Subject: Transfer gantry for tandem press lines

Hello,

We are a young company that modernises tandem press lines. We need a transfer gantry that stands between two presses, takes a car body panel out of one die and lays it in the next. We expect to need 24 a year. The first ones must be running at a launch customer soon, before we can pay for any long preparation.

The panels are oily steel sheet, up to 4.0 m across the line, 1.8 m along it and 60 kg. With its tooling the load is 120 kg. Panels may only be touched from above, and no lubricant may drip on them. Tooling changes with the dies, without hand tools.

Die centres are usually 5.8 m apart, and there we need 12 strokes a minute. A few lines have 7.0 m and may run slower. Panels lie 1.6 m above the floor and must rise at least 300 mm. On the way we need 140 mm of sideways shift each way, and 35° of rotation each way about an axis across the line. At the second die, one side of the panel may have to sit higher than the other, by up to 10°.

The free floor between the presses is 2.0 m along the flow. The machine may reach into the press windows, which are 6.1 m wide. Overall limits are 8.0 m wide, 4.4 m high and 8 t. On site there are 400 V three-phase, air at 6 bar and cooling water.

If power or air fails, nothing may sink. In an emergency stop the panel must stay held.

This is a premium product: an hour of lost production hurts more than the purchase price, though we will compare offers.

Regards,
Head of line projects

# The design

## What one stroke asks

Twelve strokes a minute leave 5 s. I give each traverse 1.6 s, which leaves 1.8 s for four vertical moves of 300 mm. At 1 m/s and 8 m/s² these take 0.425 s each, 1.7 s in all. That leaves 0.1 s to grip and let go; if the cups need more, the empty return must be quicker, down to 1.25 s.

Estimated masses carried on each side are 620 kg for the base beam with its drive, 210 kg for the boom, 80 kg for the shuttle, and 83 kg for half of the bar, tooling and panel. That makes 993 kg.

## Two arms and a bar between them

| Choice | Taken | Rejected, and why |
|---|---|---|
| Support | An arm on each side, with a bar across | One arm under a central bridge: 120 kg at 3.5 m puts 4.1 kN m of torsion into the bridge, and all drives hang over the panel |
| Reach | Base beam, boom and shuttle | A shuttle straight on the beam: simpler, but it needs about 7.4 m of rail for 7.0 m, and its rack would run at 7.3 m/s |
| Lift | Two screws a side | One screw: no pitch, so at 1.6 m height the lifts alone tilt the bar by only 1.4° |
| Bar, 100 x 100 x 6 | Carbon fibre, 12 kg | Steel of this section: 59 kg. Aluminium: four times the sag |

The second choice is close. The telescope costs extra guides and belts. In return a 7.2 m beam reaches 3.8 m each way, and the rack runs at half the shuttle's speed.

With 120 kg at mid-span the carbon bar sags 1,177 × 4,220³ / (48 × 280,000 × 2.9 × 10⁶) = 2.3 mm.

## Lift and pitch from the same two screws

The 2.0 m floor gap sets the column. Its two posts stand 1,350 mm apart, each with a 40 x 25 ball screw. Equal motion lifts the beam and unequal motion pitches it by ±6°. Pitch stretches the distance between the pivots by 1,350 / cos 6° − 1,350 = 7 mm, so the rear pivot slides on the beam.

A 125 mm air cylinder above each beam pulls with 11,470 mm² × 0.6 MPa = 6.9 kN. It sets the machine's height.

| Load on one screw | kN |
|---|---|
| Overhang at 2.9 m: 777 kg m × 9.81 / 1.35 | 5.6 |
| The same, accelerated at 8 m/s² | 4.6 |
| Half of 993 kg, accelerated | 4.0 |
| Half of the weight left by the cylinder | 1.4 |
| Sum | 15.6 |

The motor gives 15.8 kN rated and 33.9 kN peak. Rotor, brake disc and screw, estimated at 0.03 kg m², take another 0.03 × 8 × 2π / 0.025 = 60 N m. With 69 N m for the sum that makes 129 N m, against a peak of 150 N m. At 7.0 m centres the standing load is 8.2 kN. The nut, rated at 110 kN, would last (110 / 15.6)³ = 350 million turns if every turn ran at the peak. At 48 turns a stroke that is 7 million strokes.

Without air, a screw at the 7.0 m position holds 11.7 kN, or 47 N m. Each screw has its own 200 N m spring brake besides the motor's.

## Feed at half speed, doubled by belts

A motor on the base beam drives a 30-tooth, module 4 pinion through 5:1. The boom moves 2.9 m at up to 3.65 m/s. Two belts, clamped to the beam and the shuttle, double that.

- **Force:** the rack feels 210 + 4 × 163 = 860 kg. At 4.5 m/s² that is 3.9 kN. The motor's rotor, estimated at 0.02 kg m², adds 0.02 × 5² / 0.06² × 4.5 = 0.6 kN. The drive gives 5.5 kN rated and 9.9 kN peak. The surplus allows a traverse of about 1.25 s, at 7 kN, or 8 kN with the rotor.
- **Tooth root:** at the motor's peak, 9,900 / (30 × 4) × 2.5 = 206 MPa, so the pinion is case-hardened and the rack's teeth are hardened.
- **Overrun:** boom and shuttle hold 5.7 kJ at full speed, and the rotor 0.9 kJ. Their absorbers take 4.8 + 2 × 1.4 = 7.6 kJ over the 50 mm that the boom's allow. A drive still pushing adds 9.9 kN × 50 mm = 0.5 kJ, so boom and shuttle must be weighed before this is sure. The shuttle's have twice that stroke: if it loses both belts at full speed, it carries 4.3 kJ into them. There 50 mm would take only 2.8 kJ, and 100 mm takes 5.6 kJ. They leave 7.6 m of travel.

## A bar that slopes, turns and comes off

A universal joint at each end lets the bar tilt. At 10° its span shortens by 4,220 × (1 − cos 10°) = 64 mm, so the right end floats on two guide rods, with 146 mm of travel toward the bar and 14 mm the other way.

Each swivel drive gives 4 N m through 60:1, or 216 N m after losses. At 35° the load asks 120 × 9.81 × 0.265 × sin 35° = 179 N m of the two together. A shuttle acceleration of 9 m/s² can add 120 × 9 × 0.265 × cos 35° = 234 N m, which makes 413 N m against 432 N m rated; turning the panel comes on top, within the peak of 1,300 N m.

Both halves of the bar carry a tooling slide on a 10 mm lead screw. At 10° of tilt each needs 102 N and has 718 N.

Fourteen 80 mm cups at −0.8 bar pull 5.6 kN. With the panel at 35° and the shuttle accelerating at 9 m/s², the shear is 60 × (9 × cos 35° + 9.81 × sin 35°) = 780 N, which needs a friction coefficient of 0.14. Oil can leave plain cups only 0.1, and the trade asks for a factor of two: the treaded cups must prove 0.28.

Spring-locked tool changers release the bar by air. First, a pin at each end holds the joint straight for the next bar.

## Pieces for 24 machines a year

Nothing here repays moulds or casting patterns, and the first units cannot wait for them.

| Pieces | Material | Process, and what it asks |
|---|---|---|
| Columns, base beams | S355 tube, flat and plate | Sawn or cut, then welded; 0.5 mm is left on the seats for grinding after straightening |
| Booms | 6061-T6 | Cut, welded and ground; bending stress from the weight on the shuttle is about 2 MPa, so softened welds matter little there; those of the boom stops, which take 5.6 kJ / 100 mm = 56 kN in a crash, are still to be worked out |
| Nut housings, gear cases, carriages, shuttle plates | 6061-T6 | Milled; radii to suit cutters, related seats in one set-up |
| Rotary plates, belt jaws | C45 | Milled |
| Rack; pinions | C45; 16MnCr5 | Teeth cut, then hardened |
| Swivel shafts, float carrier | 42CrMo4 | Turned or milled |
| Cable troughs; joint covers and their floors | DC01; 5052-H32 | Laser-cut and bent |

Motors, gearboxes, brakes, screws, guides, bearings, belts, cable carriers, changers, vacuum parts and the carbon tube are bought, so most spares come from the trade.

## Lines that follow three motions

Lines rise inside the posts to the lift motors. Two hanging loops of 150 mm radius follow the beam. Two carriers in series lead to the shuttle; each sees only half of its speed. Their 100 mm bend is eight times the thickest cable's diameter. A pump oils the rack and the guides of lift, feed and shuttle.

## Building and servicing it

1. Weld, straighten, grind and paint the frames.
2. Anchor the columns; fit rails, nut housings and pivots.
3. Fit the top plates and lower the screws in. Once each runs true, ream and dowel its bearing flange.
4. Hang the dressed beams and connect the cylinders.
5. Mesh the racks, with shims under the carriages setting the backlash.
6. Fit shuttles, belts, swivels and lines, then drop in the finished bar.

The belts come out once their clamp plates are backed off. A gauge rod on each screw foot's datum block zeroes the lift.

## Check against the brief

| Target | Verdict |
|---|---|
| Panel 4.0 m wide with 140 mm shift | Met: needs 4.28 m; 4.58 m between the bosses of the gear cases |
| Die centres 5.8 and 7.0 m | Met: 7.6 m of travel |
| 12 strokes a minute with 120 kg | To be tested; forces suffice on estimated masses, but top speed may have to fall, as below |
| From 1.6 m, rise 300 mm | Met: panel height 1.55 to 1.98 m |
| 10° at the second die | Met: (2 × 3,575 × sin 6° + 100) / 4,220 gives 11.6° |
| Rotation 35°, shift 140 mm | Met: 39° with the beam fully pitched; 160 mm |
| Floor gap 2.0 m, window 6.1 m | Met: 1.79 m and 5.5 m |
| 8.0 m wide, 4.4 m high | Met: 7.13 and 3.94 m |
| 8 t | 6.8 t estimated; to be weighed |
| Nothing sinks | Holding torque suffices; brake stops, and how long the cups hold a panel without air, to be tested. Missed for the panel when air fails: the ejectors need an air reserve that lasts until it is set down, sized from the cups' leakage and that time |
| Panel held in an emergency stop | Vacuum stays on; to be tested |
| Touched only from above | Met: cups on its upper face |
| No drips | Open: the joint covers must change, as below; then to be tested |
| Tooling change without hand tools | Met: air releases both changers, and the bar lifts out |
| Cost | Not costed |
| 400 V, air at 6 bar, water | Motors and cylinders are chosen for them; consumption to be worked out |
| Few lost hours | Not shown: the lives of belts, guides and bearings must be worked out |

Weak spots:

- The feed guides and rack lie outside the panel, and a tray hangs under each gear case, though it ends 30 mm short of the case's front face. The side-shift screws and rails, and with the panel off centre a universal joint, are above the panel. Under each joint cover a floor with an absorbent mat catches what drops from seal and joint. The lines to changer and valves pass beside and in front of it, so it ends 30 mm inside the cover's walls, and what runs down these gets past it. At 10° of tilt the right joint floats 64 mm toward the bar, and about 40 mm of it then stands beyond the floor; the joint still needs sparing grease, and before release a longer floor and inward lips on the cover's walls, with the lines led clear of both. Grease on the side shift could drop on the panel, so plastic inserts in its blocks and nuts hold oil instead, their life to be tested.
- At the first die, at 1.6 m height, tilt is only 7.7°.
- The arms may lean inward by an estimated 12 mm together, and the float closes by 14 mm. The lean must be calculated, and the floating shaft's disc set further out if that is too little.
- The two sides are synchronised only by the controls. A failed drive could tear the bar loose, so the safety controller compares where the two shuttles stand, reckoned from feed and pitch, and stops both sides once they are 50 mm apart. The feeds alone won't do: at 10° of tilt the beams pitch 5.1° in opposite directions, and the bar, 440 mm above their pivots, then needs feeds 2 × 440 × sin 5.1° = 78 mm apart. The joints allow 4,220 × sin 11° = 805 mm between the shuttles, which leaves 755 mm. If one side jams at full speed, the other's 9.9 kN brake 860 kg and the rotor at 9.9 m/s², and its shuttle runs on for 7.3² / (2 × 19.8) = 1.35 m: missed. Top speed must fall, or joints and float give more room; stopping from full speed is then to be tested.

Open points, not yet in the model:

- Holding up release: stopping both sides together, cup grip, air reserve, joint covers, float, boom stops' welds.
- Due before the first delivery: lives of belts, guides, bearings and the side shift's oil inserts.

design.py (build123d, millimetres) builds the pieces and their assembly, and ends with product, the parts list, where each made piece names the folder of its shop programs. Part 1 of 5:

FILE: design.py
"""Twin-arm crossbar transfer for a tandem press line: x across the line, y with the flow, z up."""

import math
from collections import namedtuple
from contextlib import contextmanager
from functools import cache, partial, wraps

from build123d import *


# ---------------------------------------------------------------- sizes
# x sizes are those of the right side; the left side is its mirror image.

seat_deep = 0.5
plate_break, edge_break = 1, 0.4  # chamfers on the cut edges that a hand meets: of flame-cut plate, and of the rest
# Short edges that are neither chamfered nor tumbled are deburred by hand before the coat.

# Column
post_x, post_y = 2955, 675  # inner face of the posts, and their centres
post_deep, post_wide, post_wall, post_corner = 500, 200, 12, 24
foot_thick, foot_from, foot_to, foot_long = 50, -440, 610, 1600  # from the posts' inner face
anchors = [(x, y) for x in (-350, 545) for y in (-600, 600)]  # the column is levelled on packers and grouted
top_z, top_thick, top_from, top_to, top_long = 2390, 50, -210, 520, 1640
cap_thick, wall_thick, deck_thick = 25 - seat_deep, 8, 8
column_z = top_z - top_thick
post_long = column_z - cap_thick - foot_thick
gap_long = 2 * post_y - post_wide  # between the posts
top_bolts = [(x, y) for x in (140, 290, 440) for y in (-70, 70)]  # about a post
window_wide, window_low, window_high, window_corner = 900, 950, 2130, 150
tube_wide, tube_high, tube_thick, deck_z = 120, 200, 8, 915
gusset_y, gusset_reach, gusset_high, gusset_thick = 637.5, 310, 740, 25
duct_x, duct_d = 80, 70  # cable way through the top plate and post cap
duct_lines = [(16, -21, 0), (10, -3, -24), (9, -2, 0), (22, 21, 0), (10, -3, 24)]  # size and place of power, water, encoder, air and water
post_ports = [(370, 965), (455, 965), (412, 965), (330, 1120), (455, 1025)]  # where they enter a post
GLAND_THREADS = {9: (20, 1.5), 10: (20, 1.5), 16: (25, 1.5), 22: (26.44, 1.814)}  # by the line's size: M20, M25 and G3/4
box_x, box_deep, box_long, box_high = 393, 80, 760, 90  # connection box on the deck, under the feed motor's lowest place
box_feet = [(x, y) for x in (-20, 20) for y in (-395, 395)]
manifold_x, manifold_deep, manifold_high, manifold_feet = 465, 50, 145, [(0, -395), (0, 395)]  # air and water, beside the box
feed_outlets, carrier_outlets = (378, 408, 453, 477), (370, 394, 418, 465)  # on top of the two
earth_at, tooth_washer = (270, 120), 0.8
pump_at, pump_feet = (230, -440), [(0, -70), (0, 70)]
tank_x, tank_d, tank_long, tank_drop, tank_port_y = 330, 206, 1000, 125, 300  # air receiver under the deck
tank_feet = [(x, y) for x in (-45, -10) for y in (-250, 250)]
loop_x, loop_z, loop_radius, loop_low = 320, 1790, 150, 1300  # the lines hang in two loops between the posts and the beam
loop_arm_y, loop_arm_thick, loop_rise = 435, 10, 170
grip_long, grip_wide, grip_high, grip_bolts = 90, 50, 30, (-18, 18)  # their clamps
motor_lines = [(20, 16), (9, 37), (10, 53), (10, 69), (4, 82)]  # size and place in the clamp: power, encoder, water twice, oil
shuttle_lines = [(12, 18), (10, 37), (8, 54), (10, 71)]  # swivel, shift, signals, air

# Lift
screw_x, screw_d, screw_lead = 2870, 40, 25
screw_off = screw_x - post_x
lift_range, pitch_range = [-100, 330], [-6, 6]
lift_rail_z, lift_rail_long, lift_rail_pitch, lift_block_z = 1635, 1360, 80, 82
rest_z, rest_high, rest_deep, rest_wide = 880, 80, 140, 140  # the screw's foot
rest_bolts, rest_dowels = [(y, z) for y in (-48, 48) for z in (-28, -62)], [(y, -45) for y in (-25, 25)]
rest_seat, rest_float = 23, 2  # the foot bearing floats so far each way
datum_x, datum_wide, datum_high, datum_bolts = 67, 25, 50, (-14, 14)
sleeve_d, sleeve_bore, sleeve_high, sleeve_flange, sleeve_circle, ring_high = 76, 46, 25, 12, 88, 75
housing_high, housing_wide, housing_thick, housing_floor = 290, 226, 105, 84
nut_d, nut_long, nut_flange, nut_circle = 63, 125, 14, 78  # DIN 69051-5, 40 x 25, hole pattern 2
nut_angles = [half + angle for half in (0, 180) for angle in (45, 75, 105, 135)]
pivot_d, pivot_bore, pivot_split, pivot_wide, pivot_circles = 210, 90, 147.5, 25, (112, 187)  # crossed roller ring RU148X
rotary_long, rotary_high, rotary_thick, rotary_boss, rotary_block_y = 380, 140, 15, 2, 150
slide_rail_long, slide_rail_pitch, slide_rail_zs = 440, 80, (-40, 40)  # two rails bear the beam's tipping moment
pitch_stop_long, pitch_stop_wide, pitch_stop_high, pitch_stop_gap, pitch_stop_bolts = 80, 48, 36, 15, (-20, 20)  # met at 8.5 degrees
flange_d, flange_thick, flange_circle, flange_pilot, flange_floor, flange_dowels = 240, 25, 216, 108, 23, (-75, 75)
thrust_d, thrust_bore, thrust_wide, thrust_circle, locknut_high = 100, 30, 38, 80, 20  # ZKLF 30100
brake_high, brake_bolts, brake_spline, brake_hub_z = 110, 136, 28, 58  # a second brake, on the screw itself
lantern_high, lantern_bore, lantern_circle, lantern_angles = 135, 130, 156, (70, 110, 250, 290)
coupling_gap, coupling_high, coupling_hub, coupling_screw_y = 5, 105, 0.35, 31  # a hub's share of the length; its clamp screw lies beside the axis
flange_z = top_z - seat_deep
brake_z = flange_z + flange_thick
lantern_z = brake_z + brake_high
coupling_z, motor_z = lantern_z + coupling_gap, lantern_z + lantern_high
cylinder_wide, cylinder_high, trunnion_high, trunnion_half, trunnion_pin = 140, 1490, 50, 80, 25  # ISO 15552 trunnion MT4, bore 125
support_thick, support_bolt_y, trunnion_bush = 25, 45, 32
rod_d, eye_rise, eye_pin, clevis_slot, clevis_half = 32, 185, 30, 30, 27.5  # ISO 8140 clevis, M27 x 2
bridge_thick, eye_bush = 25, 38

# Base beam; heights are from its centre line
beam_z, beam_long, beam_half, beam_flange, beam_web = 1475, 7200, 120, 12, 6
beam_in, beam_wide, web_out, beam_back = 2600, 130, 2725, 2740
web_high = 2 * (beam_half - beam_flange)
middle_long, middle_thick, back_thick = 1800, 10, 20
beam_hole, beam_hole_pitch, beam_hole_first, beam_holes = 150, 400, 1030, 7
feed_rail_x, feed_rail_long, feed_rail_pitch = 2620, 7180, 80  # butted lengths as one
keel_x, keel_long, keel_thick, keel_high = 2670, 3700, 20, 60
rib_y, rib_thick, rib_top, bridge_low, bridge_high = 112.5, 20, 180, 125, 165
lift_buffer_d, lift_buffer_long = 80, 120  # on the ribs; they meet the top plate 565 up
trough_x, trough_wide, trough_high, trough_long, trough_sheet, trough_radius = 2700, 80, 60, 1800, 2, 2
trough_screws, slot_pitch, floor_slot, wall_slot = (-800, 0, 800), 200, (90, 36), (90, 22)
entry_x, entry_z, entry_slot = 670, 34, (160, 26)  # the cables' way into the trough
stop_x, stop_drop, stop_wide, stop_thick, stop_long, stop_foot = 2700, 210, 84, 40, 200, 28  # the boom's stops under the beam
stop_bolts = [(x, y) for x in (-25, 5) for y in (-75, 75)]
stop_gap, absorber_stroke, absorber_d, absorber_reach = 2, 50, 64, 80
buffer_d, buffer_long = 20, 25
oiler_long, oiler_wide, oiler_high, oiler_bolts = 90, 30, 22, (-38, 38)  # metering distributors
beam_oiler_y, beam_oiler_z, boom_oiler_y, shuttle_oiler_z = 300, 40, 340, -270

# Feed
half_stroke = 1900  # of the boom; the shuttle runs twice as far
work_stroke = 5800
feed_module, feed_teeth, feed_ratio, backlash = 4, 30, 5, 0.2
rack_wide, rack_high, rack_back, rack_teeth, rack_screw_z, rack_screw_pitch, rack_screws = 30, 40, 106, 329, 95, 250, 17
rack_long = rack_teeth * math.pi * feed_module
pinion_rise = rack_back - rack_high + feed_module - feed_module * feed_teeth / 2
neck_d, gearbox_wide, gearbox_bolts, gearbox_long, pinion_bore = 90, 180, 140, 190, 40
boom_x, boom_long, boom_half, chord_wide, chord_thick = 2545, 4480, 110, 100, 22
boom_web, boom_web_x, boom_hole, boom_hole_pitch = 8, 21, 125, 200  # the webs stand back, so that the belt clamps clear their welds
boom_gap = 2 * (boom_half - chord_thick)
chord_z, chord_face = boom_half - chord_thick / 2, chord_wide / 2 - seat_deep
boom_rail_long, boom_rail_pitch = boom_long, 60
oil_holes = (260, 1190)  # the feed blocks' lines run inside the boom
carriage_ys, carriage_long, carriage_from, carriage_foot, carriage_to, carriage_top = (-1450, 0, 1450), 190, -25, 43, 107, 185
shim_thick = 1.5  # chosen on assembly: it takes up the weldments' heights and sets the rack's backlash
shim_top = shim_thick - seat_deep  # over the chord's face
carriage_bolts, arm_bolts, duct_bolt_y = (-75, -30, 30, 75), (-10, 25), 75
striker_thick, striker_half, striker_leg, striker_bolts = 40, 220, 100, (-190, -130, 130, 190)  # under the middle carriage
damper_d, damper_stroke, damper_z, damper_out, damper_reach, damper_long = 45, 100, 27, 30, 143, 150  # the shuttle's absorbers between the belts
boom_stop_long, boom_stop_high, boom_stop_half, boom_stop_wing = 70, 57, 55, (78, 11)
roller_y, roller_d, roller_seat, roller_high, axle_d = 2310, 100, 79, 172, 20
slack_way, tight_way, tension_screw = 4, 6, 40  # each axle slides so far in its fork to tension the belts
roller_bore, roller_bearing, roller_press, spacer_d, spacer_wall = 36, (42, 30), 0.05, 25, 2.3  # SL04 5004-PP
fork_wide, fork_long, fork_back, fork_nose, fork_bolt_x, fork_relief = 70, 110, 15, 8, 22, 5
belt_wide, belt_back, belt_tooth, belt_pitch, belt_z = 25, 2, 2.5, 10, 71  # two narrow AT10 belts beside the holes
jaw_long, jaw_high, jaw_wing, jaw_bolts, clamp_thick, groove_wide = 140, 170, 4, 50, 10, 7.4
draw_bolts, jaw_dowels = (-40, 40), (-50, 50)  # the clamp plate is drawn on from behind the jaw
nozzle_y, nozzle_rise, oil_y = -55, pinion_rise + 46, -160  # the oil line crosses the beam, and ends over the pinion's teeth
anchor_y = 240  # the belts' jaw on the base beam
channel_x, channel_wide, channel_high, channel_from, channel_long = 2630, 68, 30, 55, 2100  # the boom's trough
chain_wide, chain_high, chain_band, chain_radius, chain_tab = 60, 42, 4, 100, 4  # cable carriers
chain_arm_thick, chain_lead, chain_spare = 15, 70, 30
chain_post_long, chain_post_wide, chain_bolts = 50, 40, (-15, 15)

# Shuttle and swivel; heights are from the bar's axis
bar_y, bar_z = -2 * half_stroke, 1915
plate_thick, plate_wide, plate_low, plate_high, shuttle_block_y = 30, 380, -620, -30, 140
swivel_module, swivel_teeth, swivel_ratio, swivel_range = 3, (25, 75), 20, [-45, 45]
swivel_pinion_at = (-90, 120)  # up and along the flow
case_low, case_high, case_near, case_far, case_deep, case_wall, lid_thick = -240, 130, -135, 180, 90, 10, 30
case_bolts = [(z, y) for z in (-223, 113) for y in (-118, 163)]
case_dowels = [(-198, -124), (88, 169)]
dowel_deep, dowel_slot = 14, (10, 8.04)  # in the case, the first dowel stands in a slot that points at the second
lid_seat, lid_room, end_play = 15, 26, 0.3  # the 6207 floats so far in its seat, so that the case's screws can't jam the bearings
lid_bolts = [(-75, -90), (-75, 30), (-205, -90), (-205, 120)]
breather_y, case_seam = -80, (2, 0.5)
top_lid_y, top_lid_size, top_lid_bolts, top_lid_thick = (case_near + case_far) / 2, (295, 80), (236, 56), 6
boss_high, boss_low, boss_top, boss_half = 20, -80, 80, 135
angle_box, angle_bolts, angle_neck, angle_axis, angle_reach = 96, 72, 60, 50, 70
cover_long, cover_sheet, cover_radius, cover_bolt_y, cover_seam = 384, 2, 3, 80, 1
floor_reach, floor_wide, floor_step, floor_drop, floor_lip = 290, 210, boss_high + 4, 20, 14  # under the cover, clear of the lines to valves and changer
tray_z, tray_reach, tray_lip, tray_long, tray_bolt_drop, tray_bolt_y = -340, 90, 90, 300, 25, 50
shelf_y, shelf_reach, shelf_long, shelf_sheet, shelf_drop, shelf_bolt_drop, shelf_bolt_ys = -30, 205, 280, 4, 50, 32, (-100, 0, 100)  # it ends short of the beam carrier's loop
junction_at, junction_high, junction_long, junction_deep, junction_wall = (40, 272), 120, 176, 80, 6
junction_corner, cord_d, cord_groove = 26, 2, (2.5, 1.55)  # the lid's seal
junction_bolts, junction_lid_bolts, gland_ys, gland_z = (-45, 45), (104, 160), (-50, 0, 50), 30
board_size, board_bolts, board_thick, board_z, terminal_x, terminal_ys = (70, 130), (60, 120), 1.6, 12, -27, (-38, 0, 38)
head_z, head_bolt_ys, tape_x = -566, (-18, 18), 2502  # external encoder
joint_x, joint_d, joint_half, stub_d, stub_from, joint_pin_z = 2110, 70, 70, 35, 35, 52  # universal joint
tilt_range, skew_range, float_range = [-15, 15], [-11, 11], [-14, 146]
guide_d, guide_y, guide_long, bush_d, carrier_long, disc_d, disc_thick = 30, 60, 242, 38, 50, 156, 40  # floating end
lock_x, lock_y, lock_d, lock_stroke, lock_size = 2000, 50, 16, 45, (40, 50, 82)  # a pin holds the joint straight while the bar is out
lock_arm_y, lock_arm_thick, lock_foot_bolts, lock_bolts = 122, 20, (-42, 42), (-18, 18)
valves_x, valves_size, valves_bolts = 2150, (100, 24, 40), (-42, 42)
bow_gap, bow_zs = 15, (-175, -125, -165)  # where shift cable, air line and signal cable turn round the gear case

# Crossbar; heights are from its axis
bar_wide, bar_wall, bar_corner, bar_half = 100, 6, 20, 1800
changer_d, changer_circle, changer_thick, fitting_thick, fitting_plug = 125, 100, (28, 36), 22, 70  # ISO 9409-1-100-6-M8
changer_pin, fitting_bolt_z = -changer_circle / 2, 35  # the standard's locating pin lies underneath
strip_x, strip_long, strip_wide, strip_thick, shift_rail_long, shift_rail_pitch = 893, 1240, 70, 10, 1230, 60
shift_rail_ys, strip_bolt_pitch = (-23, 23), 120
strip_slot = 10  # the middle screw places the strip; the others stand in slots, which take up the scatter of the tube's inserts
node_y, node_size, node_bolts = 35, (80, 60, 32), (-32, 32)
drive_x, end_x, bracket_long, bracket_half, bracket_side = 165, 1520, 100, 82, 72
saddle_xs, saddle_long, saddle_top, shift_range = (495, 1290), 90, 12, [-160, 160]
tube_y, tube_d, tube_from, tube_long, arm_d, lug_high, lug_end, slit = 100, 40, 490, 960, 25, 56, 140, 3
shift_lead, shift_nut_d, shift_nut_circle, support_seat, support_bolts, shift_buffer_y = 10, 28, 40, 36.04, 31, 62
ejector_y, ejector_zs, sensor_z, sensor_bolt_ys = 76, (38, 66), -68, (-16, 16)
arm_lengths = {"Short arm": 270, "Middle arm": 350, "Long arm": 500}
clamp_offsets = {tube_d: 38, arm_d: 30}
head_socket, stem_long, cup_high, cup_d = 27, 32, 35, 80
twin_high, twin_pitch = 18, 86  # fourteen cups pull 5.6 kN at -0.8 bar
panel_y, panel_z, panel_crown, panel_thick = -100, -265, 3500, 1.2
sloping_arms = [(-1150, -345, 50, "Middle arm"), (-830, 510, 40, "Long arm"), (1180, -520, 30, "Long arm"), (1210, 515, -35, "Long arm")]  # x, y and angle of a pair of cups
jointed_arms = [(85, -130, 90, "Long arm", 565, 40), (85, 170, 90, "Long arm", 565, 40), (-1365, 195, 40, "Short arm", -1210, 0)]  # and the drop's x and lean

# Profile rail guides: rail, block, and the block's tapped holes
Guide = namedtuple("Guide", "size wide high screw sunk total block_wide block_long gap bolts bolt deep")
G35 = Guide(35, 34, 26, 8, 12, 48, 100, 122, 7.5, (62, 82), 10, 15)
G30 = Guide(30, 28, 23, 8, 12, 42, 60, 106, 7, (40, 40), 8, 11)
G25 = Guide(25, 23, 20, 6, 9, 36, 48, 92, 6, (35, 35), 6, 9)
G20 = Guide(20, 20, 16.5, 5, 8.5, 30, 44, 79, 4.5, (36, 32), 5, 7)

# Servo motors: flange square, spigot, bolt circle, bolt, shaft
Motor = namedtuple("Motor", "wide spigot circle bolt shaft shaft_long")
LARGE, SMALL, TINY = Motor(192, 180, 215, 12, 38, 80), Motor(92, 80, 100, 6, 19, 40), Motor(60, 50, 70, 5, 14, 30)
lift_motor_long, feed_motor_long, swivel_motor_long, shift_motor_long = 575, 440, 220, 130

# Faces that follow from the stack of parts
post_seat, back_seat, rail_half = post_x + seat_deep, beam_back - seat_deep, beam_half - seat_deep
housing_x = post_seat - G35.total
rotary_x = back_seat + G30.total
pitch_stop_y = post_y - rotary_block_y + G30.block_long / 2 + pitch_stop_gap + pitch_stop_long / 2
stop_y = half_stroke + carriage_long / 2 + stop_gap + absorber_reach + stop_thick / 2
boom_stop_y = half_stroke + jaw_long / 2 + stop_gap + damper_reach + boom_stop_long / 2
rack_x = boom_x + chord_face
plate_x = boom_x - chord_face - G25.total  # back of the shuttle plate
web_in = 2 * boom_x - plate_x  # the belts' two jaws are alike
jaw_thick = boom_x - plate_x - roller_seat / 2 - belt_tooth - belt_back
case_x = plate_x - plate_thick - lid_thick
carriage_z = beam_z + carriage_top
beam_chain_z, boom_chain_z = beam_z + beam_half + trough_sheet, carriage_z + trough_sheet
chain_post_high = beam_chain_z + 2 * chain_radius - carriage_z - chain_arm_thick
shelf_z = boom_chain_z + 2 * chain_radius - chain_post_high - shelf_sheet - bar_z  # underside of the chain bracket
boss_x = case_x - case_deep - boss_high
saddle_z = bar_wide / 2 + strip_thick + G20.total

S355, C45, CASE_STEEL, SHAFT_STEEL = "structural steel S355", "steel C45", "case-hardening steel 16MnCr5", "hardened shaft steel"
ALU, ALU_SHEET, STEEL_SHEET = "aluminium 6061-T6", "aluminium 5052-H32", "steel DC01"
GREY, RED, BLACK, SLATE, WHITE = "#c6c8c8 paint", "#8c1f30 paint", "#272828 paint", "#6c6e6e paint", "#f2f2ee paint"
BRIGHT, STEEL, DARK = "aluminium", "steel", "blackened steel"

# ---------------------------------------------------------------- features
# A piece that serves both sides lies on the left as its mirror image would, with its own y reversed.

X, Y, Z = Vector(1, 0, 0), Vector(0, 1, 0), Vector(0, 0, 1)
BASE, TOP = (Align.CENTER, Align.CENTER, Align.MIN), (Align.CENTER, Align.CENTER, Align.MAX)
CUT = Mode.SUBTRACT
PITCH = {3: 0.5, 4: 0.7, 5: 0.8, 6: 1, 8: 1.25, 10: 1.5, 12: 1.75}
CLEARANCE = {3: 3.4, 4: 4.5, 5: 5.5, 6: 6.6, 8: 9, 10: 11, 12: 13.5}
COARSE = {6: 7}  # ISO 273, for screws that stand far apart
HEAD = {3: 5.5, 4: 7, 5: 8.5, 6: 10, 8: 13, 10: 16, 12: 18}
COUNTERBORE = {4: 8, 5: 10, 6: 11, 8: 15, 10: 18, 12: 20}
lead_in, press, pin_press, centre_deep = 0.5, 0.02, 0.03, 3.5

Bore = namedtuple("Bore", "kind at way d depth through size pitch sunk cone tag", defaults=(False, 0, 0, 0, False, ""))
PIECES, MAKERS, BORES, SECTIONS, FOLDS, THREADS, UNDER_WAY = {}, {}, {}, {}, {}, {}, []


def piece(name, **entry):
    """Enters a piece in the parts list, and keeps its holes for the screws and the machines."""

    def enter(make):
        @cache
        @wraps(make)
        def built():
            UNDER_WAY.append(name)
            BORES[name], THREADS[name] = [], []
            solid = make()
            UNDER_WAY.pop()
            return solid

        PIECES[name], MAKERS[name] = {key: value for key, value in entry.items() if value}, built
        return built

    return enter


def made(name, material, finish):
    return piece(name, folder=name.lower().replace(" ", "_"), material=material, finish=finish)


def bought(name, sold_as, finish=None, grams=0, material=None, **more):
    return piece(name, bought=sold_as, finish=finish, grams=grams, material=material, **more)


def other_hand(bore):
    return bore._replace(at=Vector(bore.at.X, -bore.at.Y, bore.at.Z), way=Vector(bore.way.X, -bore.way.Y, bore.way.Z))


def mirrored(name):
    """The other hand of a piece, with its holes."""
    solid = mirror(MAKERS[name](), about=Plane.XZ)
    BORES[UNDER_WAY[-1]] += [other_hand(bore) for bore in BORES[name]]
    return solid


def row(pitch, count):
    return [pitch * (k - (count - 1) / 2) for k in range(count)]


def four(along, across, z=0, x=0, y=0):
    return [(x + u * along / 2, y + v * across / 2, z) for u in (-1, 1) for v in (-1, 1)]


def circle(d, angles, z=0, x=0, y=0):
    return [(x + d / 2 * math.cos(math.radians(a)), y + d / 2 * math.sin(math.radians(a)), z) for a in angles]


CROSS, CORNERS, SIX_TURNED = range(0, 360, 90), range(45, 360, 90), range(30, 360, 60)
EIGHT, TWELVE = range(0, 360, 45), range(15, 360, 30)


def slab(x0, x1, y0, y1, z0, z1, mode=Mode.ADD):
    with Locations(((x0 + x1) / 2, (y0 + y1) / 2, (z0 + z1) / 2)):
        Box(abs(x1 - x0), abs(y1 - y0), abs(z1 - z0), mode=mode)


def rod(spots, way, d, long, mode=Mode.ADD):
    with Locations(*[Plane(spot, z_dir=way) for spot in spots]):
        Cylinder(d / 2, long, align=BASE, mode=mode)


def funnel(spots, way, d, deep):
    with Locations(*[Plane(spot, z_dir=way) for spot in spots]):
        Cone(d / 2, d / 2 - deep, deep, align=BASE, mode=CUT)


def hole(kind, spots, way, d, depth, **more):
    rod(spots, way, d, depth, CUT)
    BORES[UNDER_WAY[-1]] += [Bore(kind, Vector(spot), way, d, depth, **more) for spot in spots]


def drill(spots, way, d, depth, through=True):
    hole("drill", spots, way, d, depth, through=through)


def ream(spots, way, d, depth, through=True):
    hole("ream", spots, way, d, depth, through=through)


def seat(spots, way, d, depth, through=False):
    """A bored seat with a lead-in."""
    hole("seat", spots, way, d, depth, through=through)
    funnel(spots, way, d + 2 * lead_in, lead_in)


def tap(size, spots, way, depth, through=False, pitch=0):
    pitch = pitch or PITCH[size]
    hole("tap", spots, way, size, depth, through=through, size=size, pitch=pitch)
    if not through:
        rod(spots, way, size - pitch, depth + 2.5 * pitch, CUT)


def clear(size, spots, way, depth, tag="", sunk=0, cone=False, coarse=False):
    """Clearance holes for screws: plain, counterbored or countersunk."""
    hole("drill", spots, way, (COARSE if coarse else CLEARANCE)[size], depth, through=True, size=size, sunk=sunk, cone=cone, tag=tag)
    if sunk:
        rod(spots, way, COUNTERBORE[size], sunk, CUT)
    if cone:
        funnel(spots, way, 2.24 * size, (2.24 * size - CLEARANCE[size]) / 2)


def thread(male, d, pitch, start, end):
    THREADS[UNDER_WAY[-1]].append({"male": male, "d": d, "pitch": pitch, "from": list(start), "to": list(end)})


def stepped(start, steps, edge):
    """(radius, z) along diameters that each run to their z, with the outer edges broken; edge is negative in a bore."""
    points, z = [], start
    for k, (d, end) in enumerate(steps):
        before = (d - steps[k - 1][0]) * edge > 0 if k else True
        after = (d - steps[k + 1][0]) * edge > 0 if k + 1 < len(steps) else True
        points += [(d / 2 - edge, z), (d / 2, z + abs(edge))] if before and d else [(d / 2, z)]
        points += [(d / 2, end - abs(edge)), (d / 2 - edge, end)] if after and d else [(d / 2, end)]
        z = end
    return points


def round_section(start, outside, inside=None, edge=lead_in):
    """Half the section of a round piece, to be revolved about Z."""
    outer = stepped(start, outside, edge)
    inner = stepped(start, inside or [(0, outside[-1][1])], -edge)
    SECTIONS[UNDER_WAY[-1]] = (outer, inner if inside else [])
    with BuildSketch(Plane.XZ) as section:
        Polygon(*outer, *inner[::-1], align=None)
    return section.sketch


def cut_square(wide, corner, z=0):
    """A square with its corners cut off."""
    with BuildSketch(Plane.XY.offset(z)) as square:
        Rectangle(wide, wide)
        chamfer(square.vertices(), corner)
    return square.sketch


def rounded(x0, x1, y0, y1, radius, z=0):
    with BuildSketch(Plane.XY.offset(z)) as outline:
        with Locations(((x0 + x1) / 2, (y0 + y1) / 2)):
            RectangleRounded(x1 - x0, y1 - y0, radius)
    return outline.sketch


def outline(plane, corners):
    """A polygon; a third number at a corner is its radius."""
    with BuildSketch(plane) as face:
        Polygon(*[corner[:2] for corner in corners], align=None)
        for x, y, radius in [corner for corner in corners if len(corner) == 3]:
            fillet(face.vertices().sort_by_distance((x, y, 0))[0], radius)
    return face.sketch


def break_edges(plate, size):
    """Chamfers all edges of a plate's two faces."""
    faces = plate.faces().sort_by(Axis.Z)
    chamfer(faces[0].edges() + faces[-1].edges(), size)


def tube(d, wall, long):
    with BuildSketch() as ring:
        Circle(d / 2)
        Circle(d / 2 - wall, mode=CUT)
    extrude(ring.sketch, long)


def both_sides(half):
    """The corners of an outline that is symmetric about its x axis, from those on one side."""
    return half + [(x, -y, *radius) for x, y, *radius in half[::-1] if y]


def folded(plane, corners, thick, radius):
    """The section of a bent sheet along its middle line."""
    FOLDS[UNDER_WAY[-1]] = (plane, corners, thick, radius)
    with BuildLine() as middle:
        FilletPolyline(*corners, radius=radius + thick / 2)
    with BuildSketch(plane) as section:
        trace(middle.line, line_width=thick)
    return section.sketch


def spur(module, teeth, z=0):
    """Involute teeth of 20 degrees, one of them on the x axis."""
    pressure, pitch = math.radians(20), module * teeth / 2
    base, root, tip = pitch * math.cos(pressure), pitch - 1.25 * module, pitch + module
    involute = lambda angle: math.tan(angle) - angle
    half = lambda r: (math.pi / 2 - backlash / 2 / module) / teeth + involute(pressure) - involute(math.acos(min(base / r, 1)))
    flank = [max(base, root) + (tip - max(base, root)) * k / 4 for k in range(5)]
    polar = lambda r, angle: (r * math.cos(angle), r * math.sin(angle))
    with BuildSketch(Plane.XY.offset(z)) as wheel:
        with BuildLine():
            for middle in [2 * math.pi * k / teeth for k in range(teeth)]:
                for side in (-1, 1):
                    Spline(*[polar(r, middle + side * half(r)) for r in flank])
                    if root < base:
                        Line(polar(root, middle + side * half(base)), polar(base, middle + side * half(base)))
                RadiusArc(polar(tip, middle - half(tip)), polar(tip, middle + half(tip)), -tip)
                RadiusArc(polar(root, middle + half(root)), polar(root, middle + 2 * math.pi / teeth - half(root)), -root)
        make_face()
    return wheel.sketch


SPLINES = {40: (2, 18), 28: (1.25, 21), 22: (1.25, 16)}  # DIN 5480 by size: module, teeth


def spline_section(size, hub, z=0):
    """The outline of a splined shaft, or of its hub's grooves; straight flanks."""
    module, teeth = SPLINES[size]
    middle = size / 2 - 0.55 * module
    root, tip, play = (middle - 0.7 * module, size / 2, 0) if hub else (middle - 0.55 * module, size / 2 - 0.1 * module, 0.03)
    half = lambda r: math.pi * middle / teeth / 2 - (r - middle) * math.tan(math.radians(30)) - play
    tooth = [Vector(r, side * half(r)) for side, r in ((-1, root), (-1, tip), (1, tip), (1, root))]
    with BuildSketch(Plane.XY.offset(z)) as section:
        Polygon(*[corner.rotate(Axis.Z, 360 * k / teeth) for k in range(teeth) for corner in tooth], align=None)
        if hub:
            fillet([corner for corner in section.vertices() if math.hypot(corner.X, corner.Y) > middle], module / 4)
    return section.sketch


def spline_bore(size):
    return size - 2 * SPLINES[size][0]


def splined_hub(size, wide, z=0):
    rod([(0, 0, z)], Z, spline_bore(size), wide, CUT)
    extrude(spline_section(size, True, z), wide, dir=Z, mode=CUT)


def hexagon(flats, z=0):
    with BuildSketch(Plane.XY.offset(z)) as face:
        RegularPolygon(flats / 2, 6, major_radius=False)
    return face.sketch


# ---------------------------------------------------------------- column


@made("Foot plate", S355, GREY)
def make_foot_plate():
    with BuildPart() as plate:
        extrude(rounded(foot_from, foot_to, -foot_long / 2, foot_long / 2, 70), foot_thick)
        break_edges(plate, plate_break)
        drill([(x, y, foot_thick) for x, y in anchors], -Z, 25, foot_thick)
    return plate.part


post_seats = [  # half width, from and to: the lift rail's and the screw foot's
    (G35.wide / 2 + 2, lift_rail_z - lift_rail_long / 2 - 5 - foot_thick, post_long),
    (rest_wide / 2 + 1, rest_z - rest_high - 1 - foot_thick, rest_z + 1 - foot_thick),
]


@made("Post", S355, GREY)
def make_post():
    wall = post_wall - seat_deep
    with BuildPart() as post:
        with BuildSketch():
            with Locations((post_deep / 2, 0)):
                RectangleRounded(post_deep, post_wide, post_corner)
                RectangleRounded(post_deep - 2 * post_wall, post_wide - 2 * post_wall, post_corner - post_wall, mode=CUT)
        extrude(amount=post_long)
        for half, low, high in post_seats:
            slab(0, seat_deep, -half, half, low, high, CUT)
        tap(G35.screw, [(seat_deep, 0, lift_rail_z + z - foot_thick) for z in rail_holes(lift_rail_long, lift_rail_pitch)], X, wall, through=True)
        tap(10, [(seat_deep, y, rest_z + z - foot_thick) for y, z in rest_bolts], X, wall, through=True)
        ream([(seat_deep, y, rest_z + z - foot_thick) for y, z in rest_dowels], X, 8 - pin_press, wall)
        tap(6, [(loop_x + x, post_wide / 2, loop_z - foot_thick) for x in grip_bolts], -Y, post_wall, through=True)
        for (x, z), (d, _, _) in zip(post_ports, duct_lines):
            tap(GLAND_THREADS[d][0], [(x, post_wide / 2, z - foot_thick)], -Y, post_wall, through=True, pitch=GLAND_THREADS[d][1])
    return post.part


@made("Mirrored post", S355, GREY)
def make_mirrored_post():
    return mirrored("Post")


@made("Post cap", S355, GREY)
def make_post_cap():
    with BuildPart() as cap:
        extrude(rounded(0, post_deep, -post_wide / 2, post_wide / 2, post_corner), cap_thick)
        rod([(duct_x, 0, 0)], Z, duct_d, cap_thick, CUT)
        tap(12, [(x, y, cap_thick) for x, y in top_bolts], -Z, cap_thick, through=True)
    return cap.part


@made("Cross tube", S355, GREY)
def make_cross_tube():
    wall, corner = tube_thick, 2 * tube_thick
    with BuildPart() as tube:
        with BuildSketch(Plane.XZ):
            RectangleRounded(tube_wide, tube_high, corner)
            RectangleRounded(tube_wide - 2 * wall, tube_high - 2 * wall, corner - wall, mode=CUT)
        extrude(amount=gap_long / 2, both=True)
        drill([(0, 0, -tube_high / 2)], Z, 8, wall)  # vent
    return tube.part


@made("Deck", S355, GREY)
def make_deck():
    face = deck_thick / 2
    with BuildPart() as deck:
        slab(post_corner, post_deep, -gap_long / 2, gap_long / 2, -face, face)
        chamfer(deck.edges().filter_by(Axis.Y).group_by(Axis.X)[0], edge_break)  # the free, front edge
        rod([(tank_x, y, face) for y in (-tank_port_y, tank_port_y)], -Z, 40, deck_thick, CUT)
        tap(8, [(*earth_at, face)], -Z, deck_thick, through=True)
        clear(10, [(tank_x + x, y, face) for x, y in tank_feet], -Z, deck_thick)
        tap(6, [(box_x + x, y, face) for x, y in box_feet], -Z, deck_thick, through=True)
        tap(6, [(manifold_x + x, y, face) for x, y in manifold_feet], -Z, deck_thick, through=True)
        tap(6, [(pump_at[0] + x, pump_at[1] + y, face) for x, y in pump_feet], -Z, deck_thick, through=True)
    return deck.part


@made("Niche floor", S355, GREY)
def make_niche_floor():
    """Closes the gap between the two sills."""
    with BuildPart() as floor:
        Box(post_deep - 2 * (post_corner + tube_wide), gap_long, deck_thick, align=TOP)
    return floor.part


@made("Back wall", S355, GREY)
def make_back_wall():
    half = post_y + post_wide / 2 - post_corner - 6
    with BuildPart() as wall:
        slab(foot_thick, column_z - 5, -half, half, 0, wall_thick)
        extrude(rounded(window_low, window_high, -window_wide / 2, window_wide / 2, window_corner), wall_thick, mode=CUT)
        break_edges(wall, edge_break)
    return wall.part


@made("Gusset", S355, GREY)
def make_gusset():
    land = 15
    with BuildPart() as gusset:
        extrude(outline(Plane.XZ, [(0, 0), (0, gusset_high), (-land, gusset_high), (-gusset_reach, land), (-gusset_reach, 0)]), gusset_thick / 2, both=True)
        chamfer(gusset.edges().sort_by(SortBy.LENGTH)[-2:], edge_break)  # the free, sloping edge
    return gusset.part


flange_seats = [((top_from, y - flange_d / 2 - 2), (screw_off + flange_d / 2 + 2, y + flange_d / 2 + 2)) for y in (-post_y, post_y)]


@made("Top plate", S355, GREY)
def make_top_plate():
    """Each bearing flange floats in its hole until its screw runs true to the nut; its dowel holes are then reamed through both."""
    face = top_thick - seat_deep
    with BuildPart() as plate:
        extrude(rounded(top_from, top_to, -top_long / 2, top_long / 2, 25), top_thick)
        rod([(screw_off, 0, 0)], Z, 100, top_thick, CUT)
        break_edges(plate, plate_break)
        for (x0, y0), (x1, y1) in flange_seats:
            slab(x0, x1, y0, y1, face, top_thick, CUT)
        for y in (-post_y, post_y):
            rod([(screw_off, y, 0)], Z, flange_pilot + 4, top_thick, CUT)
            rod([(duct_x, y, 0)], Z, duct_d, top_thick, CUT)
            clear(12, [(u, y + v, top_thick) for u, v in top_bolts], -Z, top_thick, cone=True)
            tap(10, circle(flange_circle, CROSS, face, screw_off, y), -Z, 24)
            ream(circle(flange_circle, flange_dowels, face, screw_off, y), -Z, 8 - pin_press, face)
        tap(10, four(2 * trunnion_half + support_thick, 2 * support_bolt_y, top_thick, screw_off), -Z, 24)
    return plate.part


# ---------------------------------------------------------------- lift


@made("Screw foot", ALU, BRIGHT)
def make_screw_foot():
    """The bearing is driven onto the screw through the hole under it."""
    back = post_seat - screw_x
    with BuildPart() as foot:
        extrude(outline(Plane.XY, both_sides([(back, rest_wide / 2), (back - rest_deep, rest_wide / 2, 8)])), rest_high, dir=-Z)
        seat([(0, 0, 0)], -Z, 52.02, rest_seat)  # 6205
        hole("core", [(0, 0, -rest_seat)], -Z, 44, rest_high - rest_seat, through=True)
        tap(6, circle(sleeve_circle, CORNERS), -Z, 15)
        clear(10, [(back - rest_deep, y, z) for y, z in rest_bolts], X, rest_deep, sunk=51)
        ream([(back, y, z) for y, z in rest_dowels], -X, 8.02, 15, through=False)
        for side in (-1, 1):
            tap(6, [(datum_x, side * rest_wide / 2, z - rest_high / 2) for z in datum_bolts], -side * Y, 13)
    return foot.part


@made("Datum block", C45, DARK)
def make_datum_block():
    """A gauge rod stands on it to zero the lift."""
    with BuildPart() as block:
        Box(datum_high, datum_wide, datum_wide, align=BASE)
        clear(6, [(x, 0, datum_wide) for x in datum_bolts], -Z, datum_wide)
    return block.part


@made("Stop sleeve", ALU, BRIGHT)
def make_stop_sleeve():
    with BuildPart() as sleeve:
        revolve(round_section(-3.8, [(51.9, 0), (100, sleeve_flange), (sleeve_d, sleeve_high)], [(sleeve_bore, sleeve_high)]), Axis.Z)
        clear(6, circle(sleeve_circle, CORNERS, sleeve_flange), -Z, sleeve_flange)
    return sleeve.part


@made("Nut housing", ALU, BRIGHT)
def make_nut_housing():
    top, axis = housing_high / 2, housing_x - screw_x
    with BuildPart() as housing:
        extrude(rounded(-top, top, -housing_wide / 2, housing_wide / 2, 6), housing_thick)
        seat([(0, 0, housing_thick)], -Z, pivot_d + 0.12, housing_thick - housing_floor)
        seat([(0, 0, housing_floor)], -Z, pivot_split + 2, 2)
        seat([(top, 0, axis)], -X, nut_d + 0.04, nut_long + 2)
        hole("core", [(-top, 0, axis)], X, screw_d + 5, housing_high - nut_long - 2, through=True)
        tap(8, circle(pivot_circles[1], TWELVE, housing_floor), -Z, 16)
        tap(8, [(top, v, axis + u) for u, v, _ in circle(nut_circle, nut_angles)], -X, 18)
        for x in (-lift_block_z, lift_block_z):
            clear(G35.bolt, four(*G35.bolts, housing_thick, x), -Z, housing_thick, sunk=37)
    return housing.part


def slide_bolts(z, y=0):
    """The screws of two guide blocks, one above the other."""
    return [spot for x in slide_rail_zs for spot in four(*G30.bolts, z, x, y)]


@made("Rotary plate", C45, GREY)
def make_rotary_plate():
    boss = rotary_thick + rotary_boss
    with BuildPart() as plate:
        extrude(rounded(-rotary_high / 2, rotary_high / 2, -rotary_long / 2, rotary_long / 2, 12), rotary_thick)
        rod([(0, 0, 0)], Z, pivot_split - 14, boss)
        rod([(0, 0, 0)], Z, pivot_bore - 0.04, boss + 5)
        chamfer(plate.edges().group_by(Axis.Z)[-1], lead_in)
        clear(8, circle(pivot_circles[0], TWELVE), Z, boss, "ring", sunk=9)
        for y in (-rotary_block_y, rotary_block_y):
            clear(G30.bolt, slide_bolts(rotary_thick, y), -Z, rotary_thick, "beam", sunk=4)
            ream([(0, y, rotary_thick)], -Z, 10 - pin_press, rotary_thick)
    return plate.part


@made("Pivot pad", S355, GREY)
def make_pivot_pad():
    with BuildPart() as pad:
        Box(rotary_high, 70, G30.total, align=BASE)
        clear(G30.bolt, slide_bolts(G30.total), -Z, G30.total)
        ream([(0, 0, G30.total)], -Z, 10 - pin_press, G30.total)
    return pad.part


@made("Pitch stop", C45, DARK)
def make_pitch_stop():
    """Stands between the rear pivot's rails, and keeps its blocks on them."""
    with BuildPart() as block:
        Box(pitch_stop_long, pitch_stop_wide, pitch_stop_high, align=BASE)
        clear(12, [(x, 0, pitch_stop_high) for x in pitch_stop_bolts], -Z, pitch_stop_high, sunk=13)
    return block.part


@made("Bearing flange", C45, BLACK)
def make_bearing_flange():
    pilot, top = 5, flange_thick + 4
    with BuildPart() as flange:
        revolve(round_section(-pilot, [(flange_pilot, 0), (flange_d, flange_thick), (lantern_bore - 0.05, top)], [(60, flange_floor), (thrust_d + 0.04, top)]), Axis.Z)
        clear(10, circle(flange_circle, CROSS, flange_thick), -Z, flange_thick)
        ream(circle(flange_circle, flange_dowels, flange_thick), -Z, 8.02, flange_thick)
        tap(10, four(brake_bolts, brake_bolts, flange_thick), -Z, flange_thick, through=True)
        tap(8, circle(thrust_circle, EIGHT, flange_floor), -Z, flange_floor + pilot, through=True)
    return flange.part


@made("Lantern", ALU, BLACK)
def make_lantern():
    register, hub = 5, coupling_hub * coupling_high
    floor = lantern_high - register
    with BuildPart() as lantern:
        extrude(cut_square(LARGE.wide, 22), lantern_high)
        seat([(0, 0, lantern_high)], -Z, LARGE.spigot + 0.15, register)
        seat([(0, 0, floor)], -Z, lantern_bore, floor / 2)
        seat([(0, 0, 0)], Z, lantern_bore, floor / 2)
        tap(LARGE.bolt, circle(LARGE.circle, CORNERS, lantern_high), -Z, 24)
        clear(10, circle(lantern_circle, lantern_angles, floor), -Z, floor, sunk=floor / 2)
        hubs = [coupling_gap + z for z in (hub / 2, coupling_high - hub / 2)]
        drill([(LARGE.wide / 2, coupling_screw_y, z) for z in hubs], -X, 20, 50)  # in line with the coupling's clamp screws
    return lantern.part


@made("Trunnion support", C45, GREY)
def make_trunnion_support():
    foot, half, eye = 20, support_bolt_y + 15, 30
    with BuildPart() as support:
        corners = [(-trunnion_high, half), (foot - trunnion_high, half), (foot - trunnion_high, eye, 4.5), (eye, eye, eye - 1)]
        extrude(outline(Plane.XY, both_sides(corners)), support_thick, dir=Z)
        seat([(0, 0, support_thick)], -Z, trunnion_bush, support_thick, through=True)
        clear(10, [(foot - trunnion_high, y, support_thick / 2) for y in (-support_bolt_y, support_bolt_y)], -X, foot)
    return support.part


@made("Clevis pin", "alloy steel 42CrMo4", STEEL)
def make_clevis_pin():
    with BuildPart() as pin:
        revolve(round_section(-clevis_half, [(eye_pin - 0.04, clevis_half), (39, clevis_half + 6)]), Axis.Z)
        tap(10, [(0, 0, -clevis_half)], Z, 20)
    return pin.part


# ---------------------------------------------------------------- base beam


def rail_holes(long, pitch):
    return row(pitch, int((long - 30) // pitch) + 1)


feed_seat_wide = feed_rail_x - beam_in + G30.wide / 2 + 2


@made("Beam flange", S355, GREY)
def make_beam_flange():
    """Half of a flange, from the beam's middle along +z; the saw takes no more than 6 m."""
    face = beam_flange / 2
    rail = [y for y in rail_holes(feed_rail_long, feed_rail_pitch) if y > 0]
    trough = [middle + y for middle in (trough_long / 2, 1.5 * trough_long) for y in trough_screws]
    with BuildPart() as flange:
        slab(0, beam_wide, -face, face, 0, beam_long / 2)
        slab(0, feed_seat_wide, face - seat_deep, face, 0, beam_long / 2, CUT)
        tap(G30.screw, [(feed_rail_x - beam_in, face - seat_deep, y) for y in rail], -Y, beam_flange - seat_deep, through=True)
        tap(6, [(trough_x - beam_in, face, y) for y in trough], -Y, beam_flange, through=True)
        tap(12, [(stop_x + x - beam_in, face, stop_y + y) for x, y in stop_bolts], -Y, beam_flange, through=True)
    return flange.part


@made("Mirrored beam flange", S355, GREY)
def make_mirrored_beam_flange():
    return mirrored("Beam flange")


@made("Beam web", S355, GREY)
def make_beam_web():
    with BuildPart() as web:
        with BuildSketch():
            with Locations(((middle_long + beam_long) / 4, 0)):
                Rectangle((beam_long - middle_long) / 2, web_high)
            with Locations(*[(beam_hole_first + k * beam_hole_pitch, 0) for k in range(beam_holes)]):
                Circle(beam_hole / 2, mode=CUT)
        extrude(amount=beam_web / 2, both=True)
    return web.part


@made("Middle web", S355, GREY)
def make_middle_web():
    face = middle_thick / 2
    with BuildPart() as web:
        Box(web_high, middle_long, middle_thick)
        rod([(pinion_rise, 0, face)], -Z, neck_d + 1, middle_thick, CUT)
        tap(10, four(jaw_bolts, jaw_bolts, -face, 0, -anchor_y), Z, middle_thick, through=True)
        clear(10, [(x, -anchor_y, face) for x in draw_bolts], -Z, middle_thick)
        tap(6, [(nozzle_rise, -nozzle_y, -face)], Z, middle_thick, through=True)
        drill([(nozzle_rise, -oil_y, -face)], Z, 8, middle_thick)
    return web.part


pivot_seats = [((-rotary_high / 2 - 2, way * (post_y - slide_rail_long / 2 - 5)), (rotary_high / 2 + 2, way * middle_long / 2)) for way in (-1, 1)]
back_seats = pivot_seats + [[(pinion_rise + way * (gearbox_wide / 2 + 2), way * (gearbox_wide / 2 + 2)) for way in (-1, 1)]]


@made("Back plate", S355, GREY)
def make_back_plate():
    """x is up; the front pivot lies toward +y and the rear one's rails toward -y."""
    face, thick = -seat_deep, back_thick - seat_deep
    with BuildPart() as plate:
        Box(web_high, middle_long, back_thick, align=TOP)
        for (x0, y0), (x1, y1) in back_seats:
            slab(x0, x1, y0, y1, face, 0, CUT)
        rod([(pinion_rise, 0, 0)], -Z, neck_d + 1, back_thick, CUT)
        tap(12, four(gearbox_bolts, gearbox_bolts, face, pinion_rise), -Z, thick, through=True)
        drill([(nozzle_rise, -oil_y, 0)], -Z, 8, back_thick)
        drill([(x, -anchor_y, 0) for x in draw_bolts], -Z, 20, back_thick)  # reach the belt clamp's screws
        tap(5, [(beam_oiler_z, way * beam_oiler_y + y, 0) for way in (-1, 1) for y in oiler_bolts], -Z, 10)
        for y in (post_y - rotary_block_y, post_y + rotary_block_y):
            tap(G30.bolt, slide_bolts(face, y), -Z, thick, through=True)
            ream([(0, y, face)], -Z, 10 - pin_press, thick)
        tap(G30.screw, [(x, y - post_y, face) for x in slide_rail_zs for y in rail_holes(slide_rail_long, slide_rail_pitch)], -Z, thick, through=True)
        tap(12, [(0, y - pitch_stop_y, face) for y in pitch_stop_bolts], -Z, thick, through=True)
    return plate.part


@made("Mirrored back plate", S355, GREY)
def make_mirrored_back_plate():
    return mirrored("Back plate")


@made("Beam end cap", S355, GREY)
def make_beam_end_cap():
    with BuildPart() as cap:
        Box(web_out - web_in - 2 * beam_web, web_high, beam_web, align=TOP)
    return cap.part


@made("Keel", S355, GREY)
def make_keel():
    with BuildPart() as keel:
        Box(keel_thick, keel_long, keel_high, align=TOP)
    return keel.part


@made("Balance rib", S355, BLACK)
def make_balance_rib():
    """Carries the bridge over the feed gearbox."""
    reach, root = screw_x - beam_back + 28, 92
    with BuildPart() as rib:
        corners = [(0, -root), (20, -root), (reach, bridge_low - 25), (reach, rib_top), (reach - 60, rib_top), (0, root)]
        extrude(outline(Plane.XZ, corners), rib_thick / 2, both=True)
        tap(10, [(screw_x - beam_back, 0, rib_top)], -Z, 18)
    return rib.part


loop_reach = post_x + loop_x - 2 * loop_radius - beam_back


@made("Loop arm", S355, BLACK)
def make_loop_arm():
    """Holds the moving end of a loop of lines."""
    root, half, end = 90, grip_high / 2, loop_reach + grip_wide / 2 + 5
    with BuildPart() as arm:
        corners = [(0, root - half), (0, root + half), (end - 70, loop_rise + half), (end, loop_rise + half), (end, loop_rise - half), (end - 70, loop_rise - half)]
        extrude(outline(Plane.XZ, corners), loop_arm_thick / 2, both=True)
        tap(6, [(loop_reach + x, -loop_arm_thick / 2, loop_rise) for x in grip_bolts], Y, loop_arm_thick, through=True)
    return arm.part


@made("Balance bridge", S355, BLACK)
def make_balance_bridge():
    half, eye = rib_y - rib_thick / 2, 34
    with BuildPart() as bridge:
        corners = [(bridge_low - eye_rise, half), (bridge_high - eye_rise, half), (bridge_high - eye_rise, eye, 12), (eye, eye, eye - 1)]
        extrude(outline(Plane.XY, both_sides(corners)), bridge_thick / 2, both=True)
        seat([(0, 0, bridge_thick / 2)], -Z, eye_bush, bridge_thick, through=True)
    return bridge.part


def trough(wide, high, long, screws):
    half, floor = (wide - trough_sheet) / 2, trough_sheet / 2
    extrude(folded(Plane.YZ, [(-half, high), (-half, floor), (half, floor), (half, high)], trough_sheet, trough_radius), long / 2, both=True)
    rims, ends = edges().filter_by(Axis.X).group_by(Axis.Z)[-1], faces().filter_by(Plane.YZ).edges()
    chamfer(rims + ends, edge_break)
    for x, tag in screws:
        clear(6, [(x, 0, trough_sheet)], -Z, trough_sheet, tag)


def break_slots():
    """Chamfers the slots in a trough's walls, outside and inside."""
    chamfer([edge for wall in faces().filter_by(Plane.XZ) for slot in wall.inner_wires() for edge in slot.edges()], edge_break)


@made("Plain trough", STEEL_SHEET, BLACK)
def make_plain_trough():
    """A quarter of the beam's trough; the brake takes no more than 2.5 m."""
    with BuildPart() as sheet:
        trough(trough_wide, trough_high, trough_long, [(x, f"screw {k}") for k, x in enumerate(trough_screws)])
        with BuildSketch(Plane.XZ):
            with Locations(*[(x, entry_z) for x in (-entry_x, entry_x)]):
                RectangleRounded(*entry_slot, 4)
        extrude(amount=trough_wide, both=True, mode=CUT)
        break_slots()
    return sheet.part


@made("Slotted trough", STEEL_SHEET, BLACK)
def make_slotted_trough():
    with BuildPart() as sheet:
        trough(trough_wide, trough_high, trough_long, [(x, f"screw {k}") for k, x in enumerate(trough_screws)])
        with BuildSketch():
            with Locations(*[(x, 0) for x in row(slot_pitch, 8)]):
                RectangleRounded(*floor_slot, 4)
        extrude(amount=trough_sheet, mode=CUT)
        with BuildSketch(Plane.XZ):
            with Locations(*[(x, entry_z) for x in row(slot_pitch, 9)]):
                RectangleRounded(*wall_slot, 4)
        extrude(amount=trough_wide, both=True, mode=CUT)
        break_slots()
    return sheet.part


@made("Stop block", S355, GREY)
def make_stop_block():
    """Hangs under the beam, with z down, and holds a shock absorber."""
    axis = stop_drop - beam_half
    corners = [(0, stop_long / 2), (stop_foot, stop_long / 2), (stop_foot, stop_thick / 2, 10.5), (axis + stop_wide / 2, stop_thick / 2)]
    with BuildPart() as block:
        extrude(outline(Plane((0, 0, 0), x_dir=Z, z_dir=X), both_sides(corners)), stop_wide / 2, both=True)
        seat([(0, stop_thick / 2, axis)], -Y, absorber_d + 0.2, stop_thick, through=True)
        clear(12, [(x, y, stop_foot) for x, y in stop_bolts], -Z, stop_foot)
    return block.part


# ---------------------------------------------------------------- feed


@made("Feed pinion", CASE_STEEL, STEEL)
def make_feed_pinion():
    with BuildPart() as pinion:
        extrude(spur(feed_module, feed_teeth), rack_wide)
        splined_hub(pinion_bore, rack_wide)
    return pinion.part


def end_washer(d, thick, screw):
    revolve(round_section(0, [(d, thick)]), Axis.Z)
    clear(screw, [(0, 0, thick)], -Z, thick, cone=True)


@made("Pinion washer", C45, DARK)
def make_pinion_washer():
    with BuildPart() as washer:
        end_washer(54, 9, 10)
    return washer.part


@made("End washer", C45, DARK)
def make_end_washer():
    with BuildPart() as washer:
        end_washer(33, 6, 6)
    return washer.part

@made("Rack", C45, STEEL)
def make_rack():
    """Runs along x, with its teeth toward +z and its back on z = 0; straight teeth."""
    slope, half = math.tan(math.radians(20)), (math.pi * feed_module + backlash) / 4
    tip, root = half + feed_module * slope, half - 1.25 * feed_module * slope
    floor = rack_high - 2.25 * feed_module
    gap = [(-tip, rack_high), (-root, floor), (root, floor), (tip, rack_high)]
    teeth = [(middle + x, z) for middle in row(math.pi * feed_module, rack_teeth) for x, z in gap]
    end = rack_long / 2
    with BuildPart() as rack:
        extrude(Face(Wire.make_polygon([(x, -rack_wide / 2, z) for x, z in [(end, rack_high), (end, 0), (-end, 0), (-end, rack_high)] + teeth])), rack_wide, dir=Y, clean=False)
        clear(8, [(x, rack_wide / 2, rack_back - rack_screw_z) for x in row(rack_screw_pitch, rack_screws)], -Y, rack_wide, cone=True)
    return rack.part


carriage_seats = [(y - carriage_long / 2 - 2, y + carriage_long / 2 + 2) for y in carriage_ys]


def chord(outer):
    """x is outward and z away from the boom's middle."""
    face = chord_thick / 2
    slab(-chord_face, outer, -boom_long / 2, boom_long / 2, -face, face)
    for start, end in carriage_seats:
        slab(-chord_face, outer, start, end, face - seat_deep, face, CUT)
    tap(G25.screw, [(-chord_face, y, 0) for y in rail_holes(boom_rail_long, boom_rail_pitch)], X, 16)
    tap(10, [(0, middle + y, face - seat_deep) for middle in carriage_ys for y in carriage_bolts], -Z, chord_thick - seat_deep, through=True)
    for end in (-1, 1):
        tap(8, [(x, end * boom_long / 2, 0) for x in (-fork_bolt_x, fork_bolt_x)], -end * Y, 22)
        drill([(0, end * y, face) for y in oil_holes], -Z, 20, chord_thick)


@made("Top chord", ALU, RED)
def make_top_chord():
    with BuildPart() as bar:
        chord(chord_face)
        tap(8, [(chord_face, y, rack_screw_z - chord_z) for y in row(rack_screw_pitch, rack_screws)], -X, 17)
        tap(5, [(0, end * boom_oiler_y + y, chord_thick / 2) for end in (-1, 1) for y in oiler_bolts], -Z, 10)
    return bar.part


@made("Bottom chord", ALU, RED)
def make_bottom_chord():
    with BuildPart() as bar:
        chord(chord_wide / 2)
        tap(12, [(0, y, chord_thick / 2) for y in striker_bolts], -Z, chord_thick, through=True)
    return bar.part


@made("Boom stop", ALU, RED)
def make_boom_stop():
    """x is up. It stands on the boom's inner web, and holds the two absorbers that the shuttle's jaw meets."""
    (wing, wing_thick), end = boom_stop_wing, boom_stop_long / 2
    with BuildPart() as block:
        slab(-wing, wing, -end, end, 0, wing_thick)
        slab(-boom_stop_half, boom_stop_half, -end, end, 0, boom_stop_high)
        seat([(x, end, damper_out) for x in (-damper_z, damper_z)], -Y, damper_d + 0.1, boom_stop_long, through=True)
    return block.part


striker_under = carriage_top - boom_half + 2


@made("Striker", ALU, BLACK)
def make_striker():
    """Bridges the lower middle carriage, and reaches under the keel to the beam's absorbers."""
    top, half, nose = striker_under + striker_thick, carriage_long / 2, stop_x - boom_x
    corners = [(carriage_from, striker_half, 6), (carriage_foot, striker_half, 6), (nose - 50, half, 10.5), (nose + 30, half, 4)]
    with BuildPart() as striker:
        extrude(outline(Plane.XY, both_sides(corners)), top, dir=Z)
        slab(carriage_from, nose + 30, -striker_leg, striker_leg, 0, striker_under, CUT)
        slab(carriage_foot, nose + 30, -striker_half, striker_half, 0, striker_under, CUT)
        fillet([edge for edge in striker.edges().filter_by(Axis.Z) if abs(abs(edge.center().Y) - striker_leg) < 0.01], 2)
        clear(12, [(0, y, top) for y in striker_bolts], -Z, top, sunk=37)
    return striker.part


@made("Boom web", ALU, RED)
def make_boom_web():
    """Half of a web; the laser takes no more than 4 m."""
    with BuildPart() as web:
        with BuildSketch():
            with Locations((boom_long / 4, 0)):
                Rectangle(boom_long / 2, boom_gap)
            with Locations(*[(x, 0) for x in range(boom_hole_pitch // 2, boom_long // 2 - boom_hole_pitch, boom_hole_pitch)]):  # the boom stop needs a whole web
                Circle(boom_hole / 2, mode=CUT)
        extrude(amount=boom_web / 2, both=True)
    return web.part
